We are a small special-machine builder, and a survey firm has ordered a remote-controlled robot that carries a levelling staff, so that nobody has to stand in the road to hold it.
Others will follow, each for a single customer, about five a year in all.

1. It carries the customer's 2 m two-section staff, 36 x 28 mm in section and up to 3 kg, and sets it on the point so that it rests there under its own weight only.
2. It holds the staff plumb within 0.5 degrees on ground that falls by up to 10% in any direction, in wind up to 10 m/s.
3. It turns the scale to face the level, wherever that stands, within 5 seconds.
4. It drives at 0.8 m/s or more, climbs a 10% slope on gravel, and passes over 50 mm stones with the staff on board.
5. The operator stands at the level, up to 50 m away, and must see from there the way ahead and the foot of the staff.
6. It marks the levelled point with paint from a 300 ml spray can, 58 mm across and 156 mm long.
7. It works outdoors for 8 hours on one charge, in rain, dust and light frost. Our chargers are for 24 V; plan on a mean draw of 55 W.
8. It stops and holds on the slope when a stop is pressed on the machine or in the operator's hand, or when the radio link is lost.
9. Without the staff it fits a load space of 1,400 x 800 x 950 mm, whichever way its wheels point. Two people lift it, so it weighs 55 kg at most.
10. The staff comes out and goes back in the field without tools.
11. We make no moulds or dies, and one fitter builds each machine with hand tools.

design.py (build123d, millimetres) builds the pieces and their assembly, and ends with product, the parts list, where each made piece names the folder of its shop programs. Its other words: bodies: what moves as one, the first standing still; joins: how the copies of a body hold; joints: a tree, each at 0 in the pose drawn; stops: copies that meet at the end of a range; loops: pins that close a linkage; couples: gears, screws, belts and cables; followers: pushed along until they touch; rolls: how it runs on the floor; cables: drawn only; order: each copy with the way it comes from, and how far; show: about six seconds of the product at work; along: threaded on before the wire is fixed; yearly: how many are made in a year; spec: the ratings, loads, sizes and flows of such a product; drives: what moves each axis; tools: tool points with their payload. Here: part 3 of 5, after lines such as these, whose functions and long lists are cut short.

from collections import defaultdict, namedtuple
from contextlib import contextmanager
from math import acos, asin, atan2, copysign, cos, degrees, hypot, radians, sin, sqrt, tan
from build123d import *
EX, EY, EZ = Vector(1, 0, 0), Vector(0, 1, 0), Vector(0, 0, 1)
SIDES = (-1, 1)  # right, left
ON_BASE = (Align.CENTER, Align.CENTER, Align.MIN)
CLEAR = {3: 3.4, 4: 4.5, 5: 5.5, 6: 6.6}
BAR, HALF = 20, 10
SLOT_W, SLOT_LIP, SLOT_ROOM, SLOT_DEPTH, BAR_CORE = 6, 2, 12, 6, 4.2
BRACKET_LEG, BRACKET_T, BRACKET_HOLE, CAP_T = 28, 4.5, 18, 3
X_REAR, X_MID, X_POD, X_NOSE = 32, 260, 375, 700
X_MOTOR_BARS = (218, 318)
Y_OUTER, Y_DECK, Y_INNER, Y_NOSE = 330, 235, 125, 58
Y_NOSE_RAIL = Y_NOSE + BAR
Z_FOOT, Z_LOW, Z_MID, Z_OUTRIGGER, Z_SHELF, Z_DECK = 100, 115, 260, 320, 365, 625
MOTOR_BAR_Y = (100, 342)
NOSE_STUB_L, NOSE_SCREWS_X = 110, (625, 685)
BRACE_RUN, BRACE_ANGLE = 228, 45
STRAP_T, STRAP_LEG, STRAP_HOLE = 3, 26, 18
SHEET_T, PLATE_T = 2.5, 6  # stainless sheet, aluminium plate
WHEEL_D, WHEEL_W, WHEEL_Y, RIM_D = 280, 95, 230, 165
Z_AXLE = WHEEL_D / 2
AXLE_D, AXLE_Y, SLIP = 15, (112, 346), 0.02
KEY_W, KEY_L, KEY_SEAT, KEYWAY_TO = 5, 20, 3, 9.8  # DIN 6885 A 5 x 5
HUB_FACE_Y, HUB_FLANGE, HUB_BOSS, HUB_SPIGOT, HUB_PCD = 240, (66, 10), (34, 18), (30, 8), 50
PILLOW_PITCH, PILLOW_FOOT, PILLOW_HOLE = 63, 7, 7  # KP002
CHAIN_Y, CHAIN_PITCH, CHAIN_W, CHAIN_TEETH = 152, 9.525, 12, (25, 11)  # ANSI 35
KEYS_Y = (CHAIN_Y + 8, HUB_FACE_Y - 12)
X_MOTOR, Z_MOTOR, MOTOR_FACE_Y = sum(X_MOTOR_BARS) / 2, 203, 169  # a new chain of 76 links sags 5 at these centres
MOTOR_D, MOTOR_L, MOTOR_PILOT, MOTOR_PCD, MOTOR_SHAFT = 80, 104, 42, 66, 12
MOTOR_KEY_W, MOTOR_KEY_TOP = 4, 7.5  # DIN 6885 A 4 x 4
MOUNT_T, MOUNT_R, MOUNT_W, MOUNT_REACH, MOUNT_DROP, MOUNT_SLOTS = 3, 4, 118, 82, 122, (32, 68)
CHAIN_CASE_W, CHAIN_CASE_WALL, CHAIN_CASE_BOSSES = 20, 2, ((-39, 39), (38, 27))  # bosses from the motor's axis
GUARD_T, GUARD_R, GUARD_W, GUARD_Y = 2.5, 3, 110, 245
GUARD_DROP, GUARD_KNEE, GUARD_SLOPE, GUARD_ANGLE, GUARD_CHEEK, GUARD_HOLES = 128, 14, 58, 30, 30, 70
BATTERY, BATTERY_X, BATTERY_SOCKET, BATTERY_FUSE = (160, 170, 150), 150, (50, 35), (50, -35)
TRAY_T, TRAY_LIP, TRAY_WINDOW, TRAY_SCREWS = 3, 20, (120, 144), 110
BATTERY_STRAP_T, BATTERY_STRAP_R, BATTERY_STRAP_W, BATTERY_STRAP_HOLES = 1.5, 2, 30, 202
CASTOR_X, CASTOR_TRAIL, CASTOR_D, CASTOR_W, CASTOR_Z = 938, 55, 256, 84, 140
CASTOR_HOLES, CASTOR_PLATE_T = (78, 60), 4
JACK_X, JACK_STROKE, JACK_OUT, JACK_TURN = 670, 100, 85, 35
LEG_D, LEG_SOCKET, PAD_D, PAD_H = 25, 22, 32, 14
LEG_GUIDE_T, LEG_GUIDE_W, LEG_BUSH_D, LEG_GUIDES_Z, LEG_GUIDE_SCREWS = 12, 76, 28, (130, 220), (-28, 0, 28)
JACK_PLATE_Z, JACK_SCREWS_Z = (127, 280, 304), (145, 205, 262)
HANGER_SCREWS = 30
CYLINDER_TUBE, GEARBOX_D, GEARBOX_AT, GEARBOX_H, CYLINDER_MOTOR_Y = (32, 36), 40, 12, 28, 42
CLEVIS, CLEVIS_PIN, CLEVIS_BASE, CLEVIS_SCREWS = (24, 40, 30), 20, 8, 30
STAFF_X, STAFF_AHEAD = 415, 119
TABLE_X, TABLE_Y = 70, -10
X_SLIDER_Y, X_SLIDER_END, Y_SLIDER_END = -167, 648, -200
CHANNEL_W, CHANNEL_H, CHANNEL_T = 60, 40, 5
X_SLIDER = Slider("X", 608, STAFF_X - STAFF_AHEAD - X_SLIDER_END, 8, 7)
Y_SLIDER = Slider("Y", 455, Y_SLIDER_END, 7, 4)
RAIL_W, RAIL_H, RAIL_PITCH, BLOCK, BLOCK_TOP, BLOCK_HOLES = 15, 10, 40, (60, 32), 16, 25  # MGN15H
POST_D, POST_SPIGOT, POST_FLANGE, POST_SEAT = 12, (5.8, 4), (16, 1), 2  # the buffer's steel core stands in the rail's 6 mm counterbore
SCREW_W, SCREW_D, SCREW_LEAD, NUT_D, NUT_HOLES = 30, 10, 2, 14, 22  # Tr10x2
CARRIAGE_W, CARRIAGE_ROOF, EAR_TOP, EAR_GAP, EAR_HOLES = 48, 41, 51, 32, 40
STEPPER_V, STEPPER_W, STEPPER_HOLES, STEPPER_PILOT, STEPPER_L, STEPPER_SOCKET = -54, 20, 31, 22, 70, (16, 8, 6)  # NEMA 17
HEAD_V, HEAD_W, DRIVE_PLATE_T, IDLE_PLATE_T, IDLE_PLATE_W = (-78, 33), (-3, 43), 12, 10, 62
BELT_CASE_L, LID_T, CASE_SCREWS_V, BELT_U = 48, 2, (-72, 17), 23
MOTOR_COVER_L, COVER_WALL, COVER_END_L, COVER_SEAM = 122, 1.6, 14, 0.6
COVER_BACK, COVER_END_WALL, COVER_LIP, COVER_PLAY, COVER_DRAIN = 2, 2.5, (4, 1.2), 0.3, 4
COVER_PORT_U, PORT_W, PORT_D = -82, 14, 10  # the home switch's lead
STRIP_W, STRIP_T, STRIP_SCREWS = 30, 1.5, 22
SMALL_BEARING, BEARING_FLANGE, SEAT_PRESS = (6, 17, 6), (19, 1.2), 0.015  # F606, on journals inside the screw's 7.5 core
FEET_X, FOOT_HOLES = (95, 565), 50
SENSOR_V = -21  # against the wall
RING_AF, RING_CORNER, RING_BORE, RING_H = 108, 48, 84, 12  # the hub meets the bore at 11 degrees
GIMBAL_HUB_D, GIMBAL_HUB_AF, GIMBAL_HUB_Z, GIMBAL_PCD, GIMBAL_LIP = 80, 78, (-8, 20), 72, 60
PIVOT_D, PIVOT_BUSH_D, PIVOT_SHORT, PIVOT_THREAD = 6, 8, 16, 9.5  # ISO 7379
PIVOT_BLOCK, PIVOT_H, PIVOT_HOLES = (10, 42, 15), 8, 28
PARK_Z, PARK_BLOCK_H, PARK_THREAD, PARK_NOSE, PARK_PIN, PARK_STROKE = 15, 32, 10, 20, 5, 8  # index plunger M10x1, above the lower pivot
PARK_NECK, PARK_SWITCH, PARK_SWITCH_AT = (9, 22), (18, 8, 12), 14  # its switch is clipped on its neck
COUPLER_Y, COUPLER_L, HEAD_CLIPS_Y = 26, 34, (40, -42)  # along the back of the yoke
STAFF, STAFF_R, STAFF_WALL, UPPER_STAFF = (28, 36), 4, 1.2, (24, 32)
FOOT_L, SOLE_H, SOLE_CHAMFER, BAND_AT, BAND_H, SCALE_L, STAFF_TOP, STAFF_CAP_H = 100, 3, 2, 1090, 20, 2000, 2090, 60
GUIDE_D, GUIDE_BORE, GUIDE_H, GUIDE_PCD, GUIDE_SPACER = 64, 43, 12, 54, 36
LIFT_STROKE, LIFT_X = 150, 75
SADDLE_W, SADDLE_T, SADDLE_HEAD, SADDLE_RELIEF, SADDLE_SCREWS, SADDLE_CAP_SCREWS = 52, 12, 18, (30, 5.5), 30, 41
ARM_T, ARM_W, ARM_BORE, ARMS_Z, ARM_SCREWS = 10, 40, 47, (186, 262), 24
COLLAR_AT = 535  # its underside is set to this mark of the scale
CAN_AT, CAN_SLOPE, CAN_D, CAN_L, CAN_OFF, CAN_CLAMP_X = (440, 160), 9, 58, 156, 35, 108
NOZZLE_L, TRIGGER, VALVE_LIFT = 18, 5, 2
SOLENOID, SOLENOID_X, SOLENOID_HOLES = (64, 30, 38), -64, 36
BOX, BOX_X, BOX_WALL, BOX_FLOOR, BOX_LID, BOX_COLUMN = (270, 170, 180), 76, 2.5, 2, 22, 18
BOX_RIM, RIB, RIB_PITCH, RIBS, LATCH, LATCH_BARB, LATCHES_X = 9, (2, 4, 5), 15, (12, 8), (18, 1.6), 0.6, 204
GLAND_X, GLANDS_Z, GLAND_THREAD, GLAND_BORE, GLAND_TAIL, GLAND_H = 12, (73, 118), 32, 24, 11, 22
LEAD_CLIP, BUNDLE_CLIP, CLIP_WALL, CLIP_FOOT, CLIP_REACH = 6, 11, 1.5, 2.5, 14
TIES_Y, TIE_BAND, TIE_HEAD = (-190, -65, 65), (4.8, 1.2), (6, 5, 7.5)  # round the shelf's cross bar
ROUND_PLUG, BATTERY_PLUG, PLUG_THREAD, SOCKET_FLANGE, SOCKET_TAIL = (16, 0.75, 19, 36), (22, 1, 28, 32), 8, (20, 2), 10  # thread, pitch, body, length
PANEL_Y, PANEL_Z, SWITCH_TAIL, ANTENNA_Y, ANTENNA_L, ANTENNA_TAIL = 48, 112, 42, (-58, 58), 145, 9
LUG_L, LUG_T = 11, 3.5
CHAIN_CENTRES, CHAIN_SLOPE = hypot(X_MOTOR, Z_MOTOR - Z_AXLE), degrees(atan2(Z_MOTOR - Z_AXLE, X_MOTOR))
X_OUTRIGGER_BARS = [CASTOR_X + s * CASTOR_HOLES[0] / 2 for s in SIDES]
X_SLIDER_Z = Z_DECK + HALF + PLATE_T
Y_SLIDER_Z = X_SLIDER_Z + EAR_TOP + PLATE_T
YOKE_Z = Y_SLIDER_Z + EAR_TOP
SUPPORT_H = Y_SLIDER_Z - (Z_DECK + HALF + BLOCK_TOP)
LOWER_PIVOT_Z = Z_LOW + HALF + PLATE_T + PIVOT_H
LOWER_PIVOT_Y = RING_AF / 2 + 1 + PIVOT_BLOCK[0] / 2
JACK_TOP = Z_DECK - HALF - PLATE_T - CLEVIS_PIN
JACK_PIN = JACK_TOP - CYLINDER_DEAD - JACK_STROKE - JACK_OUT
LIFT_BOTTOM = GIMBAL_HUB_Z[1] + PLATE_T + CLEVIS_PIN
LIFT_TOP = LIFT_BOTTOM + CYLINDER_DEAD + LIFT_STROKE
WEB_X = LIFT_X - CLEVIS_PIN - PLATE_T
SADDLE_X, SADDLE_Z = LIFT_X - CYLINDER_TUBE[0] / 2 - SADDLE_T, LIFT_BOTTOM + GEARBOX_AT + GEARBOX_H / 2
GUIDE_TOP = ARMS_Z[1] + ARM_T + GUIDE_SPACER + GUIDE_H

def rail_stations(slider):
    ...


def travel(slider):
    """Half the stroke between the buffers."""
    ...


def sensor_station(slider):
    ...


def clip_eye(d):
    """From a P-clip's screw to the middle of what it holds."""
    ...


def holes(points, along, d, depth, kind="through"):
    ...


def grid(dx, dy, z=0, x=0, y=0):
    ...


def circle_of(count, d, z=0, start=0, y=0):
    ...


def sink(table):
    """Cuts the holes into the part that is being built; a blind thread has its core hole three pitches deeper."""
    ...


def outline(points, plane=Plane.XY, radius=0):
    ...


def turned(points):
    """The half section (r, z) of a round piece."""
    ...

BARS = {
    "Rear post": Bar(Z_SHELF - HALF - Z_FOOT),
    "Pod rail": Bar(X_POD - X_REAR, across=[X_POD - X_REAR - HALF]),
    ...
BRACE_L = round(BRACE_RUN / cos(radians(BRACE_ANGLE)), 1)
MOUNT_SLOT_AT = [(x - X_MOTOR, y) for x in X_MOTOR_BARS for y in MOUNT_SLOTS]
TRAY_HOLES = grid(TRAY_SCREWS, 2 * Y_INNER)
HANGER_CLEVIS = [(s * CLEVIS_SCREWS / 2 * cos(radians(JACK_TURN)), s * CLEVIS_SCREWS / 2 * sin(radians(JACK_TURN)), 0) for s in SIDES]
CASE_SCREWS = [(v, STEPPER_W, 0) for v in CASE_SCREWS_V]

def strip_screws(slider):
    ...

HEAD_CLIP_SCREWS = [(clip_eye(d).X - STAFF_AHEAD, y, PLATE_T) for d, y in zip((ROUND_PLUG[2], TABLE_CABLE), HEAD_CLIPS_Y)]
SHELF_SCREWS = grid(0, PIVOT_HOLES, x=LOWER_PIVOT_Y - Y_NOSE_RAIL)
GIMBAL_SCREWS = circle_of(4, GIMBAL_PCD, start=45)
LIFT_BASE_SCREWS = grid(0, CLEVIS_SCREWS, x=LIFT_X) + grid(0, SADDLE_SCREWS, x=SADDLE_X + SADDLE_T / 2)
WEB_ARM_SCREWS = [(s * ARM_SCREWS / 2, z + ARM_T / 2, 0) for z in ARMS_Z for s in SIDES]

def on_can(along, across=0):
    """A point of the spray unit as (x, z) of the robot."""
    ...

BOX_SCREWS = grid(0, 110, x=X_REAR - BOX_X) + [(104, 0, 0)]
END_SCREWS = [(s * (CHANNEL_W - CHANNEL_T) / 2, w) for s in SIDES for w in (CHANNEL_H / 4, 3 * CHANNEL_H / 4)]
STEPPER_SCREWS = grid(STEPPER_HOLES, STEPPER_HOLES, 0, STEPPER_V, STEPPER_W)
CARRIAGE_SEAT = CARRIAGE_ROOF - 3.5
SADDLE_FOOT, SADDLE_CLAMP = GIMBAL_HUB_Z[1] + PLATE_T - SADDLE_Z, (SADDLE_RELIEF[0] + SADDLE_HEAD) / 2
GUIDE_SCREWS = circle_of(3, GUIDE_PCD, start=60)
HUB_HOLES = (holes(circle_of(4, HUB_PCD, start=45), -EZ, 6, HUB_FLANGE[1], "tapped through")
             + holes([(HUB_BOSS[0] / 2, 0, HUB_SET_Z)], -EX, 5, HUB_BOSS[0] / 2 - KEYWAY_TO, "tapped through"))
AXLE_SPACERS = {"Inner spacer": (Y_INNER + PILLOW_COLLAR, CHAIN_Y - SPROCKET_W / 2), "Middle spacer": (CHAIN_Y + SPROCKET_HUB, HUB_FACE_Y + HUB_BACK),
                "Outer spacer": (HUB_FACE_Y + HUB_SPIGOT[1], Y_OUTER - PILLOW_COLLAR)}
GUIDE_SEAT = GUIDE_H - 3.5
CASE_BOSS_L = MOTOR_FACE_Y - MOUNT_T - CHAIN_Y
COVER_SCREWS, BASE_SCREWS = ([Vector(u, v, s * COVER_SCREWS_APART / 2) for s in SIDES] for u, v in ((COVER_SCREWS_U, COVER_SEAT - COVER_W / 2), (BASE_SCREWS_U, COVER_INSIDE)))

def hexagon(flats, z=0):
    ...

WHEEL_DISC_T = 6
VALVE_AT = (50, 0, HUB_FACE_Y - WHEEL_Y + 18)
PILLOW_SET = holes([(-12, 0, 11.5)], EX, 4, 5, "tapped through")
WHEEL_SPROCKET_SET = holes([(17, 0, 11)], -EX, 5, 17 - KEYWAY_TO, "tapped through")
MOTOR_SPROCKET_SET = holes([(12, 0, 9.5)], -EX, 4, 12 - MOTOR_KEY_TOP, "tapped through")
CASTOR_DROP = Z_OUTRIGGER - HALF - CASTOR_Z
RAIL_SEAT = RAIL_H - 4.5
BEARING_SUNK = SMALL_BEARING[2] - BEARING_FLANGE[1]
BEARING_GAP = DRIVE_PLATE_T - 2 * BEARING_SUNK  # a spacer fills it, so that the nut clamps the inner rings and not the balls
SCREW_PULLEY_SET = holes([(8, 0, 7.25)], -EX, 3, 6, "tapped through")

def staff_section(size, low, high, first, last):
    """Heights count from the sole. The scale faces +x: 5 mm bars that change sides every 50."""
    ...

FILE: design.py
def make_lower_staff():
    return staff_section(STAFF, FOOT_L, BAND_AT, FOOT_L, BAND_AT)


def make_upper_staff():
    return staff_section(UPPER_STAFF, BAND_AT - 60, STAFF_TOP - 10, BAND_AT + BAND_H, SCALE_L)


def make_staff_band():
    with BuildPart() as band:
        with BuildSketch():
            RectangleRounded(STAFF[0] + 3, STAFF[1] + 3, STAFF_R + 1)
            RectangleRounded(*UPPER_STAFF, STAFF_R, mode=Mode.SUBTRACT)
        extrude(amount=BAND_H)
        with Locations(Plane.XZ.offset(STAFF[1] / 2)):
            with Locations((0, BAND_H / 2)):
                Cylinder(4.5, 4, align=ON_BASE)
    return band.part


def make_staff_cap():
    with BuildPart() as cap:
        with BuildSketch():
            RectangleRounded(STAFF[0] + 2, STAFF[1] + 2, STAFF_R + 1)
        extrude(amount=STAFF_CAP_H)
        chamfer(cap.edges().group_by(Axis.Z)[-1], 3)
        with BuildSketch():
            RectangleRounded(*UPPER_STAFF, STAFF_R)
        extrude(amount=STAFF_CAP_H - 10, mode=Mode.SUBTRACT)
    return cap.part


# ================================================================ spray unit: z along the can, x toward the spray plate
def make_spray_can():
    r = CAN_D / 2
    with BuildPart() as can:
        with BuildSketch(Plane.XZ):
            with BuildLine():
                Polyline((16, 9), (16, 2), (2.05, 2), (2.05, 14), (0, 14), (0, CAN_L - 11))
                RadiusArc((0, CAN_L - 11), (r - 4, CAN_L - 2), -40)
                Polyline((r - 4, CAN_L - 2), (r - 3, CAN_L), (r + 0.7, CAN_L), (r + 0.7, CAN_L - 3), (r, CAN_L - 3.5), (r, 25))
                RadiusArc((r, 25), (16, 9), 20)
            make_face()
        revolve(axis=Axis.Z)
    return can.part


def make_spray_nozzle():
    with BuildPart() as nozzle:
        revolve(turned([(0, -NOZZLE_L), (9, -NOZZLE_L), (11, 2 - NOZZLE_L), (11, 2 - VALVE_LIFT), (2, 2 - VALVE_LIFT), (2, 14 - VALVE_LIFT), (0, 14 - VALVE_LIFT)]), Axis.Z)
        with Locations(Plane.XZ):
            with Locations((0, -NOZZLE_L / 2)):
                Cylinder(4, 16, align=ON_BASE)
        sink(holes([(0, -16, -NOZZLE_L / 2)], EY, 1.5, 8))
    return nozzle.part


CAN_CLAMP_TAP = holes([(CAN_OFF, 0, 0)], -EX, 5, CAN_OFF - CAN_D / 2, "tapped through")


def make_can_clamp():
    with BuildPart() as clamp:
        with BuildSketch():
            Circle(CAN_D / 2 + 1.2)
            Rectangle(CAN_OFF, 14, align=(Align.MIN, Align.CENTER))
            with Locations((-CAN_D / 2 - 3, 0)):
                RectangleRounded(10, 20, 3)
            Circle(CAN_D / 2, mode=Mode.SUBTRACT)
        extrude(amount=6, both=True)
        sink(CAN_CLAMP_TAP)
    return clamp.part


SOLENOID_TAPS = holes([(SOLENOID[1] / 2, 0, s * SOLENOID_HOLES / 2) for s in SIDES], -EX, 4, 6, "tapped")
SOLENOID_SPACER, SOLENOID_STUD = CAN_OFF - SOLENOID[1] / 2, 5
SOLENOID_SPACER_TAP = holes([(0, 0, SOLENOID_SPACER)], -EZ, 4, 10, "tapped")


def make_solenoid():
    with BuildPart() as solenoid:
        Box(SOLENOID[1], SOLENOID[2], SOLENOID[0])
        fillet(solenoid.edges().filter_by(Axis.Y), 2)
        Hole(4.05)
        with Locations(Plane(origin=(-SOLENOID[1] / 2, 0, 0), z_dir=-EX)):  # the head of its cover's screw
            Cone(3, 2, 1.5, align=ON_BASE)
        sink(SOLENOID_TAPS)
    return solenoid.part


def make_solenoid_spacer():
    with BuildPart() as spacer:
        extrude(hexagon(7), SOLENOID_SPACER)
        revolve(turned([(0, -SOLENOID_STUD), (1.5, -SOLENOID_STUD), (2, 0.5 - SOLENOID_STUD), (2, 0), (0, 0)]), Axis.Z)
        sink(SOLENOID_SPACER_TAP)
    return spacer.part


def make_plunger():
    rear, front, tip = -SOLENOID[0] / 2 - TRIGGER, SOLENOID[0] / 2, -SOLENOID_X - NOZZLE_L - TRIGGER + VALVE_LIFT
    with BuildPart() as plunger:
        revolve(turned([(0, rear - 2), (7, rear - 2), (7, rear), (4, rear), (4, front), (6, front), (6, front + 1), (4, front + 1), (4, tip), (0, tip)]), Axis.Z)
    return plunger.part


# ================================================================ boxes and what they hold; the origin is under the middle of the floor
BOX_BODY_H = BOX[2] - BOX_LID
BOX_CORNERS = grid(BOX[0] - BOX_COLUMN, BOX[1] - BOX_COLUMN)
BOX_SKIN = (BOX[0] - 8, BOX[1] - 8)
BOX_ROOM = (BOX_SKIN[0] - 2 * BOX_WALL, BOX_SKIN[1] - 2 * BOX_WALL)
PANEL_HOLE, ANTENNA_HOLE = 22, 6.5


def equipment_box(inboard, panel_holes):
    with BuildPart() as box:
        with BuildSketch():
            RectangleRounded(*BOX_SKIN, 4)
        extrude(amount=BOX_BODY_H)
        with BuildSketch(Plane.XY.offset(BOX_BODY_H - BOX_RIM)):
            RectangleRounded(*BOX[:2], 6)
        extrude(amount=BOX_RIM)
        with BuildSketch(Plane.XY.offset(BOX_BODY_H - BOX_RIM)):  # ribs under the rim
            with GridLocations(RIB_PITCH, BOX[1] - RIB[1], RIBS[0], 2):
                Rectangle(RIB[0], RIB[1])
            with GridLocations(BOX[0] - RIB[1], RIB_PITCH, 2, RIBS[1]):
                Rectangle(RIB[1], RIB[0])
        extrude(amount=-RIB[2])
        with BuildSketch():
            with Locations(BOX_CORNERS):
                RectangleRounded(BOX_COLUMN, BOX_COLUMN, 6)
        extrude(amount=BOX_BODY_H)
        with BuildSketch(Plane.XY.offset(BOX_FLOOR)):
            Rectangle(*BOX_ROOM)
            with Locations(BOX_CORNERS):
                RectangleRounded(BOX_COLUMN - 2 * BOX_WALL, BOX_COLUMN - 2 * BOX_WALL, 6 - BOX_WALL)
        extrude(amount=BOX_BODY_H, mode=Mode.SUBTRACT)
        sink(holes(BOX_SCREWS, EZ, CLEAR[5], BOX_FLOOR) + panel_holes)
        sink(holes([(GLAND_X, inboard * BOX_SKIN[1] / 2, z) for z in GLANDS_Z], -EY * inboard, GLAND_THREAD + 0.3, BOX_WALL))
    return box.part


ANTENNAS = [(-BOX_SKIN[0] / 2, -y, PANEL_Z) for y in ANTENNA_Y]
PANEL = {piece: (-BOX_SKIN[0] / 2, k * PANEL_Y, PANEL_Z) for k, piece in enumerate(("Stop button", "Charge socket", "Main switch"), -1)}


def make_control_box():
    return equipment_box(1, holes(ANTENNAS, EX, ANTENNA_HOLE, BOX_WALL))


def make_power_box():
    return equipment_box(-1, holes(PANEL.values(), EX, PANEL_HOLE, BOX_WALL))


def make_box_lid():
    """Four latches hook under the box's rim; its two handles lie toward -y."""
    side, outer, hook = BOX[1] / 2, BOX[1] / 2 + LATCH[1], -BOX_RIM
    with BuildPart() as lid:
        with BuildSketch():
            RectangleRounded(*BOX[:2], 6)
        extrude(amount=7)
        with BuildSketch():
            RectangleRounded(*BOX_SKIN, 8)
        extrude(amount=BOX_LID - 2)
        chamfer(lid.edges().group_by(Axis.Z)[-1], 2)
        with BuildSketch():
            with Locations(BOX_CORNERS):
                RectangleRounded(BOX_COLUMN, BOX_COLUMN, 6)
        extrude(amount=BOX_LID)
        with BuildSketch():  # a lip that stands inside the box
            RectangleRounded(BOX_ROOM[0] - 0.6, BOX_ROOM[1] - 0.6, 8)
        extrude(amount=-3)
        with BuildSketch(Plane.XY.offset(-3)):
            RectangleRounded(BOX_ROOM[0] - 4, BOX_ROOM[1] - 4, 6)
        extrude(amount=5, mode=Mode.SUBTRACT)
        with BuildSketch(Plane.XY.offset(2)):
            RectangleRounded(*BOX_ROOM, 8)
        extrude(amount=BOX_LID - 4 - BOX_WALL, mode=Mode.SUBTRACT)
        with BuildSketch(Plane.XZ.offset(BOX_SKIN[1] / 2)):
            with Locations([(s * 65, 10) for s in SIDES]):
                RectangleRounded(80, 12, 3)
                RectangleRounded(62, 5, 2, mode=Mode.SUBTRACT)
        extrude(amount=7)
        latch = [(side, 7), (side, hook), (side - LATCH_BARB, hook), (side - LATCH_BARB, hook - 0.5), (side + 0.6, hook - 5), (outer + 2, hook - 5), (outer, hook), (outer, 7)]
        for x, s, _ in grid(LATCHES_X, 2):
            extrude(outline([(s * y, z) for y, z in latch], Plane.YZ.offset(x)), LATCH[0] / 2, both=True)
    return lid.part


def make_cable_gland():
    neck = GLAND_THREAD / 2
    with BuildPart() as gland:
        revolve(turned([(0, -GLAND_TAIL), (neck, -GLAND_TAIL), (neck, 0), (20, 0), (20, 1.5), (17.5, 1.5), (17.5, GLAND_H - 5), (14, GLAND_H), (0, GLAND_H)]), Axis.Z)
        extrude(hexagon(36, 1.5), 4.5)
        Hole(GLAND_BORE / 2)
    return gland.part


def make_p_clip(d):
    """The lead runs along y."""
    eye = clip_eye(d)
    with BuildPart() as clip:
        with BuildSketch(Plane.XZ):
            with Locations((-6, 0)):
                Rectangle(eye.X + 6, CLIP_FOOT, align=(Align.MIN, Align.MIN))
            with Locations((eye.X, eye.Z)):
                Circle(d / 2 + CLIP_WALL - 0.1)
                Circle(d / 2, mode=Mode.SUBTRACT)
        extrude(amount=6, both=True)
        sink(holes([(0, 0, 0)], EZ, CLEAR[5], CLIP_FOOT))
    return clip.part


def make_cable_tie(d):
    """Round a bar along z, and a lead that lies on its -x face."""
    half = [(HALF, HALF), (-HALF, HALF), (-HALF - d, d / 3)]
    room = outline([(x, -y) for x, y in reversed(half)] + half)
    with BuildPart() as band:
        with BuildSketch():
            add(room)
            offset(amount=TIE_BAND[1])
            add(room, mode=Mode.SUBTRACT)
        extrude(amount=TIE_BAND[0] / 2, both=True)
        with Locations((0, HALF, 0)):
            Box(*TIE_HEAD, align=(Align.CENTER, Align.MIN, Align.CENTER))
    return band.part


def make_module(module):
    length, wide, high = module.size
    with BuildPart() as case:
        Box(length, wide, high, align=ON_BASE)
        chamfer(case.edges().group_by(Axis.Z)[-1], 1.5)
        Box(length + 2 * LUG_L, min(wide, 24), LUG_T, align=ON_BASE)
        sink(holes(grid(length + LUG_L, 0), EZ, CLEAR[4], LUG_T))
    return case.part


def panel_switch(knob):
    """For a 22 mm panel hole."""
    r = PANEL_HOLE / 2
    with BuildPart() as switch:
        revolve(turned([(0, -SWITCH_TAIL), (r - 1, -SWITCH_TAIL), (r - 1, -14), (r, -14), (r, 0), (15, 0), (15, 6), *knob]), Axis.Z)
    return switch.part


def make_stop_button():
    return panel_switch([(10, 6), (10, 14), (20, 16), (20, 22), (12, 27), (0, 28)])


def make_main_switch():
    return panel_switch([(11, 6), (9, 22), (0, 22)])


def make_charge_socket():
    """With its cap on."""
    return panel_switch([(13, 6), (13, 13), (0, 13)])


def panel_nut(d, flats, high):
    with BuildPart() as nut:
        extrude(hexagon(flats), high)
        Hole(d / 2)
    return nut.part


def make_antenna():
    """Elbow whip on an SMA bulkhead: z points out of the wall, x up."""
    with BuildPart() as antenna:
        revolve(turned([(0, -ANTENNA_TAIL), (3.175, -ANTENNA_TAIL), (3.175, 0), (5.5, 0), (5.5, 34), (0, 34)]), Axis.Z)
        with Locations(Plane(origin=(0, 0, 28), z_dir=EX)):
            Cone(5, 3.5, ANTENNA_L, align=ON_BASE)
    return antenna.part


CAMERA, CAMERA_T, CAMERA_DROP, CAMERA_SCREW, FOOT_CAMERA_TILT = 30, 3, 28, 26, -40


def camera_head(tilt):
    """Where the camera sits on its bracket, which hangs from a slot along y: it looks toward +x, tilted down."""
    return Location((0, 0, -CAMERA_DROP), (0, 90 + tilt, 0))


def make_camera(tilt):
    with BuildPart() as camera:
        Box(CAMERA, CAMERA, CAMERA)
        Cylinder(9, 28, align=ON_BASE)
        with Locations(camera_head(tilt).inverse()):
            with Locations((0, 10, -CAMERA_T / 2)):
                Box(16, 52, CAMERA_T)
            with Locations((0, 0, -8)):
                Box(10, 24, 12)
            sink(holes([(0, CAMERA_SCREW, 0)], -EZ, CLEAR[5], CAMERA_T))
    return camera.part


# ================================================================ where each copy stands, in the order in which it goes in
places, bodies, joins, order = defaultdict(list), defaultdict(list, frame=[]), [], []
joints, couples, stops, drives = [], [], [], []
benches = [order]

class Site:
    """A place on one of the robot's bodies."""

    def __init__(self, place=Location(), body="frame"):
        self.place, self.body = place, body

    def point(self, p=(0, 0, 0)):
        return (self.place * Pos(Vector(p))).position

    def way(self, v=EZ):
        return self.point(v) - self.point()

    def at(self, p=(0, 0, 0), z=EZ, x=None):
        x = x if x is not None else EY if abs(z.X) > 0.9 else EX - z * z.X
        return Site(self.place * Plane(origin=Vector(p), x_dir=x, z_dir=z).location, self.body)

    def turn(self, x=0, y=0, z=0):
        return Site(self.place * Rot(x, y, z), self.body)

    def on(self, body):
        return Site(self.place, body)

    def copy(self, piece):
        places[piece].append(self.place)
        bodies[self.body].append(f"{piece}-{len(places[piece])}")
        return bodies[self.body][-1]

    def step(self, names, way=EZ, travel=40, path=None, **words):
        move = {"path": [self.way(v) for v in path]} if path else {"from": self.way(way).normalized(), "travel": travel}
        benches[-1].append({"put": names, **(move if benches[-1] and "in_place" not in words else {}), **words})
        return names

    def put(self, piece, way=EZ, travel=40, **words):
        return self.step([self.copy(piece)], way, travel, **words)[0]

    def screw(self, kind, d, length):
        return self.put(f"{kind} screw M{d}x{length}", travel=length + 3)

    def screws(self, points, up, d, length, kind="Cap"):
        return [self.at(p, up).screw(kind, d, length) for p in points]

    def set_screw(self, hole, length, seat):
        """Runs down the hole until its tip is `seat` from the axis."""
        out = -hole.along
        return self.at(hole.at + out * (seat + length - hole.at.dot(out)), out).screw("Set", hole.d, length)

    @contextmanager
    def group(self, name, way=EZ, travel=40, **words):
        """What is put inside is built on the bench first."""
        benches.append([])
        yield
        steps = benches.pop()
        benches[-1].append({"group": name, "steps": steps})
        self.step(["@" + name], way, travel, **words)

    def joint(self, name, kind, moves, axis=EZ, **words):
        joints.append({"name": name, "type": kind, "on": self.body, "moves": moves, "at": self.point(), "axis": self.way(axis), **words})
        return self.on(moves)


FRAME = Site()


def raised(points, z):
    return [(p[0], p[1], z) for p in points]


def bar(name, start, along, across=None, way=EZ, travel=40, caps=()):
    site = FRAME.at(start, along, across)
    copy = site.copy(name)
    FRAME.step([copy], way, travel)
    for end in caps:
        joins.append([site.at(EZ * BARS[name].length * end, EZ * (2 * end - 1)).put("End cap", travel=10), copy, "press"])
    return copy


def slot_nut(at, normal, slot, d=5):
    site = FRAME.at(at, normal, slot)
    return site.put(f"Slot nut M{d}", travel=10, turn={"at": site.point(), "axis": normal, "angle": 90})


def bracket(corner, a, b, crossed=False, side=None):
    """Its legs run along a and b; if the bars cross, the short leg stands on the one across. In a closed bay its screws come from the side."""
    corner, hole = Vector(corner), HALF if crossed else BRACKET_HOLE
    slot_nut(corner + a * BRACKET_HOLE, b, a)
    slot_nut(corner + b * hole, a, a.cross(b) if crossed else b)
    FRAME.at(corner, b, a).put("Cross bracket" if crossed else "Corner bracket", EX + EZ, 15)
    for seat, up in ((corner + b * hole, a), (corner + a * BRACKET_HOLE, b)):
        screw = FRAME.at(seat + up * BRACKET_T, up).copy("Cap screw M5x10")
        FRAME.step([screw], up, 13, path=None if side is None else [up * 25, side * 60])


def tie(at, up, length=25):
    """A screw through the bar whose middle is at this point, into a core thread or a slot nut."""
    FRAME.at(Vector(at) + up * (HALF - SLOT_DEPTH), up).put(f"Cap screw M5x{length}", travel=length + SLOT_DEPTH + 3)


def build_pods():
    bar("Shelf bar", (X_REAR, -Y_OUTER - HALF, Z_SHELF), EY, -EX, caps=(0, 1))
    for s in SIDES:
        for y, out in ((s * Y_OUTER, EY * s), (s * Y_INNER, -EY * s)):
            bar("Rear post", (X_REAR, y, Z_FOOT), EZ, way=-EX)
            bracket((X_REAR, y - s * HALF, Z_SHELF - HALF), -EY * s, -EZ)
            for z in (Z_LOW, Z_MID):
                bar("Pod rail", (X_REAR + HALF, y, z), EX, out, EX, caps=(1,))
                bracket((X_REAR + HALF, y, z + HALF), EX, EZ)
        for z in (Z_LOW, Z_MID):
            bar("Pod cross bar", (X_POD, s * (Y_INNER + HALF), z), EY * s, way=EX)
            tie((X_POD, s * Y_OUTER, z), EY * s)
            tie((X_POD, s * Y_INNER, z), -EY * s)
        bar("Pod post", (X_POD, s * Y_OUTER, Z_LOW + HALF), EZ, way=EX)
        bracket((X_POD - HALF, s * Y_OUTER, Z_LOW + HALF), -EX, EZ, side=EY * s)
        bar("Pod post", (X_MID, s * Y_INNER, Z_LOW + HALF), EZ, way=-EY * s)
        for z, up in ((Z_LOW + HALF, EZ), (Z_MID - HALF, -EZ)):
            bracket((X_POD, s * (Y_OUTER - HALF), z), -EY * s, up, side=EX)
            bracket((X_MID + HALF, s * Y_INNER, z), EX, up)
        slot_nut((X_MID, s * Y_INNER, Z_LOW - HALF), -EZ, EX)
    bar("Belly bar", (X_MID, -Y_OUTER - HALF, Z_LOW - BAR), EY, -EZ, -EZ, caps=(0, 1))
    for s in SIDES:
        tie((X_MID, s * Y_INNER, Z_LOW - BAR), -EZ, 18)
        bracket((X_MID - HALF, s * Y_OUTER, Z_LOW - HALF), -EX, -EZ, crossed=True)
        bar("Shelf prop", (X_MID, s * Y_INNER, Z_MID + HALF), EZ)
        bracket((X_MID + HALF, s * Y_INNER, Z_MID + HALF), EX, EZ)
        for x in X_MOTOR_BARS:
            slot_nut((x, s * Y_INNER, Z_MID + HALF), EZ, EX)
            bar("Motor bar", (x, s * MOTOR_BAR_Y[0], Z_MID + BAR), EY * s, EZ, caps=(0, 1))
            tie((x, s * Y_INNER, Z_MID + BAR), EZ, 18)
            bracket((x - HALF, s * Y_OUTER, Z_MID + HALF), -EX, EZ, crossed=True)


def build_drive(s):
    side, out, under = "left" if s > 0 else "right", EY * s, Z_MID + HALF
    mount = FRAME.at((X_MOTOR, s * MOTOR_FACE_Y, under), EZ, EX * s)
    for p in MOUNT_SLOT_AT:
        slot_nut(mount.point(p), -EZ, EY)
    mount.put("Motor bracket", path=[-EZ * 22, EY * 40])
    mount.screws(raised(MOUNT_SLOT_AT, -MOUNT_T), -EZ, 5, 8, "Flange")
    motor = FRAME.at((X_MOTOR, s * MOTOR_FACE_Y, Z_MOTOR), out, EX)
    shaft = motor.joint(f"{side} motor", "hinge", f"{side} motor shaft", EZ * s)
    with motor.group(f"{side} gearmotor", travel=220):
        parts = motor.step([motor.copy("Drive motor"), motor.copy("Drive motor cap"), shaft.at(z=-EZ).copy("Drive motor shaft")])
        wheel = shaft.at((0, 0, CHAIN_Y - MOTOR_FACE_Y))
        small = wheel.put("Motor sprocket", -EZ)
        wheel.set_screw(MOTOR_SPROCKET_SET[0], 4, MOTOR_KEY_TOP)
    motor.screws(circle_of(4, MOTOR_PCD, -MOUNT_T, 45), -EZ, 5, 10, "Button")

    guard = FRAME.at((X_MOTOR_BARS[0] - HALF, s * GUARD_Y, Z_MID + BAR))
    for p in grid(0, GUARD_HOLES):
        slot_nut(guard.point(p), -EX, EY)
    guard.put("Mudguard", -EX, 60)
    guard.screws(grid(0, GUARD_HOLES, x=-GUARD_T), -EX, 5, 8, "Button")

    centre = FRAME.at((0, 0, Z_AXLE), out, EX)
    axle = centre.at((0, 0, WHEEL_Y)).joint(f"{side} wheel", "hinge", f"{side} wheel", EZ * s).at((0, 0, -WHEEL_Y))
    feet = [(X_REAR - HALF, s * y, Z_AXLE + k * PILLOW_PITCH / 2) for y in (Y_INNER, Y_OUTER) for k in SIDES]
    for p in feet:
        slot_nut(p, -EX, EZ)
    with centre.group(f"{side} wheel set", -EX, 200):
        axle.at((0, 0, AXLE_Y[0])).put("Axle")
        hub, wheel, sprocket = (axle.at((0, 0, y)) for y in (HUB_FACE_Y, WHEEL_Y, CHAIN_Y))
        spacers = {name: axle.at((0, 0, start)) for name, (start, _) in AXLE_SPACERS.items()}
        axle.at((0, 0, KEYS_Y[1])).put("Key", EX, 10)
        hub.put("Wheel hub", travel=150)
        hub.set_screw(HUB_HOLES[-1], 6, AXLE_D / 2 - KEY_SEAT + KEY_W)
        wheel.step([wheel.copy("Drive tyre"), wheel.copy("Drive rim"), wheel.copy("Wheel disc"), wheel.at((VALVE_AT[0] + 14, 0, VALVE_AT[2])).copy("Tyre valve")], travel=170)
        hub.screws(circle_of(4, HUB_PCD, WHEEL_DISC_T, 45), EZ, 6, 16)
        spacers["Middle spacer"].put("Middle spacer", -EZ, 110)
        axle.at((0, 0, KEYS_Y[0])).put("Key", EX, 10)
        big = sprocket.put("Wheel sprocket", -EZ, 70)
        sprocket.set_screw(WHEEL_SPROCKET_SET[0], 6, AXLE_D / 2 - KEY_SEAT + KEY_W)
        spacers["Inner spacer"].put("Inner spacer", -EZ, 50)
        spacers["Outer spacer"].put("Outer spacer", EZ, 110)
        for y, inward in ((Y_INNER, EZ), (Y_OUTER, -EZ)):
            ring = axle.at((0, 0, y), inward)
            ring.step([ring.on("frame").copy("Pillow block"), ring.copy("Pillow ring")], -EZ, 50)
            ring.set_screw(PILLOW_SET[0], 4, (AXLE_D - SLIP) / 2)
    FRAME.screws([(x - PILLOW_FOOT, y, z) for x, y, z in feet], -EX, 5, 12, "Flange")
    chain = FRAME.at((0, s * CHAIN_Y, Z_AXLE), EY, Vector(X_MOTOR, 0, Z_MOTOR - Z_AXLE)).put("Chain", in_place="opened")
    for k in SIDES:
        half = FRAME.at((0, s * CHAIN_Y, Z_AXLE), EY * k, Vector(X_MOTOR, 0, Z_MOTOR - Z_AXLE))
        half.put("Chain case", path=[EY * 24, Vector(-390, 29)])
        for u, v in CHAIN_CASE_BOSSES:
            boss = FRAME.at(half.point((CHAIN_CENTRES + u, v, 0)), out)
            boss.at(EZ * (CASE_BOSS_L + MOUNT_T)).screw("Cap", 4, 40)
            FRAME.step([boss.at(-EZ * CASE_BOSS_L, -EZ).copy("Lock nut M4")], path=[-out * 50, EZ * 200])
    couples.append({"follows": f"{side} motor", "drive": f"{side} wheel", "between": [small, big], "belt": chain})
    drives.append({"joint": f"{side} wheel", "by": [parts[0], parts[2]], "rated": 10, "peak": 20, "speed": 396, "brake": True})


TRAY = FRAME.at((BATTERY_X, 0, Z_LOW + HALF))
BATTERY_OUTLET = TRAY.at((*BATTERY_SOCKET, TRAY_T + BATTERY[2]))


def build_tray():
    for p in TRAY_HOLES:
        slot_nut(TRAY.point(p), EZ, EX)
    TRAY.put("Battery tray", path=[EZ * 12, EY * 500])
    TRAY.screws(raised(TRAY_HOLES, TRAY_T), EZ, 5, 8)


def build_battery():
    battery = TRAY.at((0, 0, TRAY_T)).put("Battery", travel=260)  # it stays in, and is charged through the socket of the power box
    joins.append([TRAY.at((0, 0, TRAY_T + BATTERY[2])).put("Battery pad"), battery, "glue"])
    TRAY.at((0, 0, TRAY_T)).put("Battery strap", travel=260)
    for p in grid(0, BATTERY_STRAP_HOLES):
        TRAY.at(Vector(p) + EZ * (TRAY_T + BATTERY_STRAP_T)).screw("Cap", 4, 12)
        TRAY.at(p, -EZ).put("Lock nut M4", travel=12)


def build_nose():
    front = X_NOSE + HALF
    for s in SIDES:
        slot_nut((X_MID, s * Y_NOSE_RAIL, Z_LOW - HALF), EZ, EY)
        with FRAME.group(f"nose rail {s + 2}"):
            bar("Nose rail", (X_MID - HALF, s * Y_NOSE_RAIL, Z_LOW), EX, EZ, caps=(1,))
            for x in NOSE_SCREWS_X:
                slot_nut((x, s * (Y_NOSE + HALF), Z_LOW), -EY * s, EX)
            bar("Nose stub", (front - NOSE_STUB_L, s * Y_NOSE, Z_LOW), EX, -EY * s, -EY * s, caps=(1,))
            for x in NOSE_SCREWS_X:
                tie((x, s * Y_NOSE, Z_LOW), -EY * s, 18)
        tie((X_MID, s * Y_NOSE_RAIL, Z_LOW), EZ, 18)
        bar("Front post", (X_NOSE, s * Y_NOSE, Z_LOW + HALF), EZ, way=EX)
        bracket((X_NOSE - HALF, s * Y_NOSE, Z_LOW + HALF), -EX, EZ)
        bar("Outrigger rail", (front, s * Y_NOSE, Z_OUTRIGGER), EX, EY * s, EX, caps=(1,))
        for k in SIDES:
            bracket((front, s * Y_NOSE, Z_OUTRIGGER + k * HALF), EX, EZ * k)
        toe, top = Vector(front + BRACE_RUN, s * Y_NOSE, Z_OUTRIGGER + HALF), Vector(front, s * Y_NOSE, Z_OUTRIGGER + HALF + BRACE_RUN)
        rise, off = (top - toe).normalized(), (EX + EZ).normalized()
        bar("Brace", (toe + top) / 2 - rise * BRACE_L / 2, rise, off, off)
        for end, along, normal, run in ((toe, EX, EZ, rise), (top, EZ, EX, -rise)):
            corner = end + along * HALF * sqrt(2)
            seats = ((corner + along * STRAP_HOLE, normal, along), (corner + run * STRAP_HOLE, off, run))
            for seat in seats:
                slot_nut(*seat)
            FRAME.at(corner, normal, along).put("Brace strap", travel=15)
            for at, up, _ in seats:
                FRAME.at(at + up * STRAP_T, up).screw("Button", 5, 8)
    for x in X_OUTRIGGER_BARS:
        bar("Castor bar", (x, HALF - Y_NOSE, Z_OUTRIGGER), EY, EZ, -EZ)
        for s in SIDES:
            tie((x, s * Y_NOSE, Z_OUTRIGGER), EY * s)
    plate = FRAME.at((CASTOR_X, 0, Z_OUTRIGGER - HALF))
    fork = plate.joint("castor swivel", "hinge", "castor fork")
    axle = fork.at((-CASTOR_TRAIL, 0, -CASTOR_DROP), EY)
    wheel = axle.joint("castor wheel", "hinge", "castor wheel")
    plate.step([plate.copy("Castor plate"), fork.copy("Castor fork"), axle.copy("Castor bolt"), wheel.copy("Castor rim"), wheel.copy("Castor tyre")], path=[-EZ * 5, EX * 300])
    for x, y, _ in grid(*CASTOR_HOLES):
        tie(plate.point((x, y, HALF)), EZ)
        plate.at((x, y, -CASTOR_PLATE_T), -EZ).put("Lock nut M5", travel=8)


def build_shelf():
    bar("Shelf cross bar", (X_MID, HALF - Y_DECK, Z_SHELF), EY, EZ)
    for s in SIDES:
        tie((X_MID, s * Y_INNER, Z_SHELF), EZ)
        bar("Shelf rail", (X_REAR + HALF, s * Y_DECK, Z_SHELF), EX, EY * s, caps=(1,))
        tie((X_REAR, s * Y_DECK, Z_SHELF), -EX)
        tie((X_MID, s * Y_DECK, Z_SHELF), EY * s)
        for x, y in ((X_MID, Y_DECK), (X_REAR, Y_INNER)):
            bar("Deck post", (x, s * y, Z_SHELF + HALF), EZ)
            bracket((x, s * (y - HALF), Z_SHELF + HALF), -EY * s, EZ)


def build_deck():
    under = Z_DECK - HALF
    for x, out in ((X_REAR, -EX), (X_NOSE, EX)):
        bar("Deck cross bar", (x, HALF - Y_DECK, Z_DECK), EY, out)
    bar("Table bearer", (X_REAR + HALF, X_SLIDER_Y, Z_DECK), EX)
    tie((X_REAR, X_SLIDER_Y, Z_DECK), -EX)
    tie((X_NOSE, X_SLIDER_Y, Z_DECK), EX)
    for s in SIDES:
        bar("Deck rail", (X_REAR - HALF, s * Y_DECK, Z_DECK), EX, EY * s, caps=(0, 1))
        for x, y in ((X_REAR, Y_INNER), (X_NOSE, Y_NOSE)):
            tie((x, s * Y_DECK, Z_DECK), EY * s)
            bracket((x, s * (y + HALF), under), EY * s, -EZ)
        for k in SIDES:
            bracket((X_MID + k * HALF, s * Y_DECK, under), EX * k, -EZ)


def eye_bolt(site, grip, path=None):
    """Through a cylinder's eye, along y."""
    site.at(EY * grip / 2, EY).screw("Cap", 6, grip + 10)
    site.at(-EY * grip / 2, -EY).put("Lock nut M6", travel=12, path=path)


JACK_HEAD = FRAME.at((JACK_X, 0, JACK_TOP), -EZ, Vector(-sin(radians(JACK_TURN)), cos(radians(JACK_TURN))))


def build_jack():
    hanger, top = FRAME.at((JACK_X, 0, Z_DECK - HALF - PLATE_T)), JACK_HEAD
    rod = top.joint("jack", "slide", "jack leg", range=[-JACK_OUT, JACK_STROKE - JACK_OUT]).at((0, 0, JACK_TOP - JACK_PIN))
    seats = grid(0, 2 * HANGER_SCREWS, x=X_NOSE - JACK_X)
    for p in raised(seats, PLATE_T):
        slot_nut(hanger.point(p), -EZ, EY)
    with hanger.group("jack hanger", -EZ, 20):
        hanger.put("Jack hanger")
        top.at((0, 0, -CLEVIS_PIN)).put("Clevis")
        hanger.screws(raised(HANGER_CLEVIS, PLATE_T), EZ, 4, 14)
    hanger.screws(seats, -EZ, 5, 10)
    parts = top.step([top.copy("Jack cylinder"), rod.copy("Jack rod")], travel=40)
    eye_bolt(top, CLEVIS[1])
    plate = FRAME.at((X_NOSE + HALF, 0, 0), EX, EY)
    seats = [(s * Y_NOSE, z, 0) for s in SIDES for z in JACK_SCREWS_Z]
    for p in seats:
        slot_nut(plate.point(p), EX, EZ)
    with plate.group("jack guide", travel=30):
        plate.put("Jack plate")
        for z in LEG_GUIDES_Z:
            with plate.group(f"leg guide {z}", -EZ):
                guide = FRAME.at((JACK_X, 0, z)).put("Leg guide")
                joins.append([FRAME.at((JACK_X, 0, z + LEG_GUIDE_T)).put("Leg bush"), guide, "press"])
            plate.screws([(y, z + LEG_GUIDE_T / 2, SHEET_T) for y in LEG_GUIDE_SCREWS], EZ, 4, 10)
    plate.screws(raised(seats, SHEET_T), EZ, 5, 8)
    leg = rod.at((0, 0, JACK_PIN - PAD_H), -EZ, EX)
    leg.put("Jack leg", -EZ, 320)
    eye_bolt(rod.turn(z=180), LEG_D, [EZ * 11, -EX * 60])
    leg.at((0, 0, -PAD_H)).put("Jack pad", -EZ)
    leg.at((0, 0, -6), -EZ).screw("Cap", 5, 16)
    drives.append({"joint": "jack", "by": parts, "rated": 750, "peak": 900, "speed": 10, "brake": True})


def bearing(outer, inner, size, travel=20):
    return outer.step([outer.copy(f"{size} outer ring"), inner.copy(f"{size} inner ring")], travel=travel)


HELD = {"X": {"table y": 0}, "Y": {"table x": 0}}  # nothing must move first, and both axes can run at once into any corner


def build_slider(slider, base, offset):
    """Fills the channel at base; gives the site of its carriage."""
    n, joint, reach = slider.name, f"table {slider.name.lower()}", travel(slider)
    joins.append([base.at((COVER_PORT_U, CHANNEL_T - CHANNEL_W / 2, PORT_W), EY).put("Cable bush", travel=10), f"{n} channel-1", "press"])
    cover = base.at((0, STEPPER_V, STEPPER_W))
    outlet = cover.at(-EX * MOTOR_COVER_L, -EX)
    with cover.group(f"{n} cover base", -EY):
        cover.put("Cover base")
        outlet.put("Round socket", travel=15)
        outlet.at(-EZ * COVER_END_WALL, -EZ).put("Socket nut", travel=20)
    cover.screws(BASE_SCREWS, -EY, 3, 6, "Button")
    rail = base.at((slider.middle, 0, CHANNEL_T))
    rail.put(f"{n} rail")
    stations = rail_stations(slider)
    rail.screws([(u, 0, RAIL_SEAT) for u in stations[1:-1]], EZ, 3, 10)
    carriage = base.at((slider.middle + offset, 0, 0)).joint(joint, "slide", f"{n} carriage", EX, range=[-reach - offset, reach - offset], after=HELD[n])
    block = carriage.at((0, 0, CHANNEL_T)).put("Rail block", path=[-EX * (reach + offset + 95), EZ * 50])
    for u, end in ((stations[0], -reach), (stations[-1], reach)):
        post = rail.at((u, 0, RAIL_H))
        with post.group(f"{n} stop {u:g}"):
            post.put("Stop post")
            stops.append({"joint": joint, "at": end - offset, "between": [block, post.put("Buffer", -EZ, 12)]})
        post.at(EZ * POST_SEAT).screw("Cap", 3, 18)
    sensor = base.at((sensor_station(slider), SENSOR_V, CHANNEL_T))
    sensor.put("Home sensor")
    sensor.at((0, 0, 8)).screw("Button", 3, 12)
    carriage.put("Carriage")
    carriage.screws(grid(BLOCK_HOLES, BLOCK_HOLES, CARRIAGE_SEAT), EZ, 3, 20)

    head = base.at(z=EX, x=EY)
    axis = head.at((0, SCREW_W, 0))
    screw = axis.joint(f"{n} screw", "hinge", f"{n} screw")
    nut = carriage.at((BLOCK[0] / 2, 0, SCREW_W), EX, EY)
    pair = screw.step([screw.copy(f"{n} lead screw"), nut.copy(f"{n} lead nut")], travel=slider.length + 20)
    nut.screws(grid(NUT_HOLES, 0, 4), EZ, 3, 10)
    with head.group(f"{n} drive plate", travel=50):
        plate = head.put("Drive plate")
        first = bearing(axis.at((0, 0, BEARING_SUNK), -EZ), screw.at((0, 0, BEARING_SUNK), -EZ), "Screw bearing")
    head.screws(raised(END_SCREWS, DRIVE_PLATE_T), EZ, 3, 20)
    screw.at((0, 0, BEARING_SUNK)).put("Bearing spacer")
    z = BEARING_SUNK + BEARING_GAP
    second = bearing(axis.at((0, 0, z)), screw.at((0, 0, z)), "Screw bearing", 35)
    joins.extend([outer, plate, "press"] for outer, _ in (first, second))
    screw.at((0, 0, DRIVE_PLATE_T + BEARING_FLANGE[1])).put("Bearing nut")
    with head.group(f"{n} idle plate", -EZ, 30):
        plate = head.at((0, 0, -slider.length - IDLE_PLATE_T)).put("Idle plate")
        z = -slider.length - BEARING_SUNK
        outer, _ = bearing(axis.at((0, 0, z)), screw.at((0, 0, z)), "Screw bearing")
    joins.append([outer, plate, "press"])
    head.screws(raised(END_SCREWS, -slider.length - IDLE_PLATE_T), -EZ, 3, 18)

    motor = head.at((STEPPER_V, STEPPER_W, 0))
    shaft = motor.joint(f"{n} stepper", "hinge", f"{n} stepper shaft")
    parts = motor.step([motor.copy("Stepper"), shaft.at(x=EY).copy("Stepper shaft")], path=[-EZ * 25, -EX * 60])
    head.screws(raised(STEPPER_SCREWS, DRIVE_PLATE_T), EZ, 3, 16)
    pulleys = []
    for site in (shaft.at((0, 0, BELT_U), -EZ, EY), screw.at((0, 0, BELT_U))):
        pulleys.append(site.put("Screw pulley", EZ * site.way().dot(head.way())))
        site.set_screw(SCREW_PULLEY_SET[0], 6, 2)
    band = axis.at((0, 0, BELT_U), x=Vector(STEPPER_V, STEPPER_W - SCREW_W)).put("Screw belt", in_place="wound")  # endless: it goes on with the pulleys
    head.at((0, 0, DRIVE_PLATE_T)).put("Belt case")
    head.at((0, 0, DRIVE_PLATE_T + BELT_CASE_L)).put("Belt lid")
    head.screws(raised(CASE_SCREWS, DRIVE_PLATE_T + BELT_CASE_L + LID_T), EZ, 4, 60)
    cover.put("Motor cover", -EY, 60)  # once the socket's tails are plugged to the stepper and to the home switch's lead
    cover.screws(COVER_SCREWS, -EY, 3, 50)
    outlet.at(EZ * SOCKET_FLANGE[1]).put("Round plug", travel=12)
    base.at((0, 0, HEAD_W[1])).put(f"{n} cover strip")
    base.screws(raised(strip_screws(slider), HEAD_W[1] + STRIP_T), EZ, 3, 6, "Button")
    couples.append({"follows": f"{n} screw", "drive": joint, "ratio": -360 / SCREW_LEAD, "between": pair, "unit": True})
    couples.append({"follows": f"{n} stepper", "drive": f"{n} screw", "between": pulleys, "belt": band})
    drives.append({"joint": joint, "by": parts, "rated": 150, "peak": 250, "speed": 30, "brake": True})
    return carriage.at((0, 0, EAR_TOP))


X_BASE = FRAME.at((X_SLIDER_END, X_SLIDER_Y, X_SLIDER_Z))
Y_BASE = FRAME.at((STAFF_X - STAFF_AHEAD + TABLE_X, Y_SLIDER_END, Y_SLIDER_Z), x=-EY).on("X carriage")


def build_table():
    deck = Z_DECK + HALF
    seats = [p for x in FEET_X for p in grid(FOOT_HOLES, 0, deck, x, X_SLIDER_Y)]
    for p in seats:
        slot_nut(p, EZ, EX)
    for x in FEET_X:
        FRAME.at((x, X_SLIDER_Y, deck)).put("Slider foot")
    X_BASE.put("X channel")
    FRAME.screws(raised(seats, X_SLIDER_Z + CHANNEL_T), EZ, 5, 16)
    ears = build_slider(X_SLIDER, X_BASE, TABLE_X)

    guide = FRAME.at((STAFF_X - STAFF_AHEAD, Y_DECK, deck))
    stations = [rail_stations(X_SLIDER)[k] for k in (0, 2, 5, 7)]
    for u in stations:
        slot_nut(guide.point((u, 0, 0)), EZ, EX, 3)
    guide.put("X rail")
    guide.screws([(u, 0, RAIL_SEAT) for u in stations], EZ, 3, 10)
    block = guide.at((TABLE_X, 0, 0)).on(ears.body)
    block.put("Rail block", EX, 200)
    for p in grid(BLOCK_HOLES, BLOCK_HOLES, BLOCK_TOP):
        block.at(p).put("Support spacer")
    ears.put("Cross plate")
    Y_BASE.put("Y channel")
    ears.screws(grid(EAR_HOLES, EAR_HOLES, PLATE_T + CHANNEL_T), EZ, 4, 20)
    block.screws(grid(BLOCK_HOLES, BLOCK_HOLES, BLOCK_TOP + SUPPORT_H + CHANNEL_T), EZ, 3, 55)
    return build_slider(Y_SLIDER, Y_BASE, -TABLE_Y)


# The staff runs through the centres of both gimbals.
LOWER_CENTRE = Vector(STAFF_X, 0, LOWER_PIVOT_Z)
UPPER_CENTRE = Vector(STAFF_X + TABLE_X, TABLE_Y, YOKE_Z + PLATE_T + PIVOT_H)
STAFF_WAY = (UPPER_CENTRE - LOWER_CENTRE).normalized()
LOWER_RING = FRAME.at(LOWER_CENTRE).turn(y=degrees(atan2(STAFF_WAY.X, STAFF_WAY.Z))).on("lower ring")
LIFT_BASE = LOWER_RING.turn(x=-degrees(asin(STAFF_WAY.Y))).on("lift base")
UPPER_RING = FRAME.at(UPPER_CENTRE).turn(x=-degrees(atan2(STAFF_WAY.Y, STAFF_WAY.Z))).on("upper ring")
HEAD = UPPER_RING.turn(y=degrees(asin(STAFF_WAY.X))).on("head")
SOLE_LEAN = [abs(HEAD.way(v).Z) for v in (EX, EY)]  # it stands on a corner of its sole until it is plumb
SOLE_Z = sum((size / 2 - STAFF_R) * lean for size, lean in zip(STAFF, SOLE_LEAN)) + (STAFF_R - SOLE_CHAMFER) * hypot(*SOLE_LEAN)
STAFF_SOLE = HEAD.at((0, 0, (SOLE_Z - UPPER_CENTRE.Z) / STAFF_WAY.Z)).on("staff")
LIFT_FLOAT = COLLAR_AT - (LOWER_CENTRE - STAFF_SOLE.point()).length - GUIDE_TOP  # from the lowered rings up to the collar
CARRIER = LIFT_BASE.on("lift carrier")
YOKE = FRAME.at((UPPER_CENTRE.X, UPPER_CENTRE.Y, YOKE_Z)).on("Y carriage")
COUPLER = YOKE.at((-STAFF_AHEAD, COUPLER_Y, PLATE_T + clip_eye(ROUND_PLUG[2]).Z), -EY)
HEAD_CLIPS = [YOKE.at(p, x=-EX) for p in HEAD_CLIP_SCREWS]
SPRAY = FRAME.at((CAN_AT[0], -Y_NOSE_RAIL - HALF - SHEET_T - CAN_OFF, CAN_AT[1]), Vector(cos(radians(CAN_SLOPE)), 0, -sin(radians(CAN_SLOPE))), EY)
# The jet lands beside the foot. Before each mark the robot backs a little and pivots left about the middle of its axle, which lays the jet on the levelled point.
NOZZLE_X, NOZZLE_Z = on_can(-NOZZLE_L / 2)
MARK = Vector(NOZZLE_X - NOZZLE_Z * tan(radians(CAN_SLOPE)), SPRAY.point().Y)
MARK_BACK, MARK_WHEEL_TURN = round(MARK.length - STAFF_X, 1), round(MARK.get_angle(EX) * WHEEL_Y / Z_AXLE, 1)
BOXES = {s: FRAME.at((BOX_X, s * Y_DECK, Z_SHELF + HALF)) for s in SIDES}


def swing(reach, now):
    """A gimbal hinge's range: the table's travel sets it."""
    height = UPPER_CENTRE.Z - LOWER_CENTRE.Z
    return [round(degrees(atan2(end, height) - atan2(now, height)), 1) for end in (-reach, reach)]


PITCH_RANGE, ROLL_RANGE = swing(travel(X_SLIDER), TABLE_X), swing(travel(Y_SLIDER), -TABLE_Y)


def gimbal_ring(name, ring):
    """Goes over the hub, which is on the bench; the inner pivots lie along y."""
    with ring.group(name, -EZ):
        copy = ring.put("Gimbal ring")
        for s in SIDES:
            joins.append([ring.at(EY * s * RING_AF / 2, EY * s).put("Pivot bush", travel=15), copy, "press"])


def inner_pivots(hub):
    for s in SIDES:
        hub.at(EY * s * (GIMBAL_HUB_AF / 2 + PIVOT_SHORT), EY * s).put("Short pivot screw", travel=30)


def pivot_block(name, site, piece="Pivot block"):
    """Its bush's flange is toward +x."""
    with site.group(name):
        block = site.put(piece)
        joins.append([site.at((PIVOT_BLOCK[0] / 2, 0, PIVOT_H), EX).put("Pivot bush", travel=15), block, "press"])


PARKING = FRAME.at(LOWER_CENTRE + Vector(0, LOWER_PIVOT_Y + PIVOT_BLOCK[0] / 2, PARK_Z), -EY)
PIN_SWITCH = PARKING.at(-EZ * PARK_SWITCH_AT)


def build_parking():
    """With the table in the middle, its pin enters the lower hub and keeps the lift upright while the staff is out. Its switch keeps the table's drives off until it is drawn back."""
    pin = PARKING.joint("parking pin", "slide", "index pin", range=[0, PARK_STROKE], after={"table x": -TABLE_X, "table y": TABLE_Y})
    parts = PARKING.step([PARKING.copy("Index plunger"), pin.copy("Index pin"), PIN_SWITCH.copy("Pin switch")], -EZ, PARK_NOSE + 5)
    joints[-1]["holds_by"] = parts[:2]

def build_lift():
    FRAME.at(LOWER_CENTRE).joint("lower pitch", "hinge", LOWER_RING.body, EY, range=PITCH_RANGE, after=HELD["X"])
    LOWER_RING.joint("lower roll", "hinge", LIFT_BASE.body, EX, range=ROLL_RANGE, after=HELD["Y"])
    LIFT_BASE.at((LIFT_X, 0, LIFT_TOP)).joint("staff lift", "slide", CARRIER.body, range=[0, LIFT_STROKE])
    for s in SIDES:
        shelf = FRAME.at((STAFF_X, s * LOWER_PIVOT_Y, Z_LOW + HALF), x=-EY * s)
        for p in SHELF_SCREWS:
            slot_nut(shelf.point(p), EZ, EX)
        shelf.put("Gimbal shelf")
        shelf.screws(raised(SHELF_SCREWS, PLATE_T), EZ, 5, 10)
        block, (piece, high, length) = shelf.at(EZ * PLATE_T), ("Parking block", PARK_BLOCK_H, 40) if s > 0 else ("Pivot block", PIVOT_BLOCK[2], 20)
        pivot_block(f"lower pivot {s + 2}", block, piece)
        block.screws(grid(0, PIVOT_HOLES, high), EZ, 5, length)
    hub, base, saddle = LIFT_BASE.turn(z=90), LIFT_BASE.at((0, 0, GIMBAL_HUB_Z[1])), LIFT_BASE.at((SADDLE_X, 0, SADDLE_Z), EX, EY)
    with FRAME.group("lift", travel=60):
        hub.put("Gimbal hub")
        hub.put("Foot guide")
        gimbal_ring("lower ring", LOWER_RING.turn(z=90))
        inner_pivots(hub)
        with base.group("lift base"):
            base.put("Lift base")
            base.at((LIFT_X, 0, PLATE_T)).put("Clevis")
            saddle.put("Cylinder saddle", EY)
            base.screws(LIFT_BASE_SCREWS, -EZ, 4, 14)
        base.screws(raised(GIMBAL_SCREWS, PLATE_T), EZ, 3, 14)
        bottom, top = LIFT_BASE.at((LIFT_X, 0, LIFT_BOTTOM)), CARRIER.at((LIFT_X, 0, LIFT_TOP))
        parts = bottom.step([bottom.copy("Lift cylinder"), top.copy("Lift rod")], EX)
        eye_bolt(bottom, CLEVIS[1])
        cap = saddle.at((0, SADDLE_CLAMP, SADDLE_T + CYLINDER_TUBE[0]))
        cap.put("Saddle cap")
        cap.screws(grid(SADDLE_CAP_SCREWS, 0, PLATE_T), EZ, 4, 50)
        with CARRIER.group("lift carrier", -EX, 60):
            web = CARRIER.at((WEB_X, 0, 0), EX, EY)
            web.put("Lift web")
            web.at((0, LIFT_TOP, PLATE_T), x=EY).put("Clevis")
            web.screws(grid(CLEVIS_SCREWS, 0, y=LIFT_TOP), -EZ, 4, 14)
            for z in ARMS_Z:
                CARRIER.at((0, 0, z)).put("Lift arm", -EX)
            web.screws(raised(WEB_ARM_SCREWS, PLATE_T), EZ, 4, 16, "Button")
            lower, upper = CARRIER.at((0, 0, ARMS_Z[0]), -EZ), CARRIER.at((0, 0, GUIDE_TOP - GUIDE_H))
            lower.put("Guide ring")
            lower.screws(raised(GUIDE_SCREWS, GUIDE_SEAT), EZ, 3, 16)
            for p in raised(GUIDE_SCREWS, -GUIDE_SPACER):
                upper.at(p).put("Guide spacer")
            upper.put("Guide ring")
            upper.screws(raised(GUIDE_SCREWS, GUIDE_SEAT), EZ, 3, 50)
        eye_bolt(top, CLEVIS[1])
    for s in SIDES:
        LOWER_RING.at(EY * s * (RING_AF / 2 + PIVOT_SHORT), EY * s).put("Short pivot screw", travel=28)
    build_parking()
    drives.append({"joint": "staff lift", "by": parts, "rated": 200, "peak": 300, "speed": 25, "brake": True})
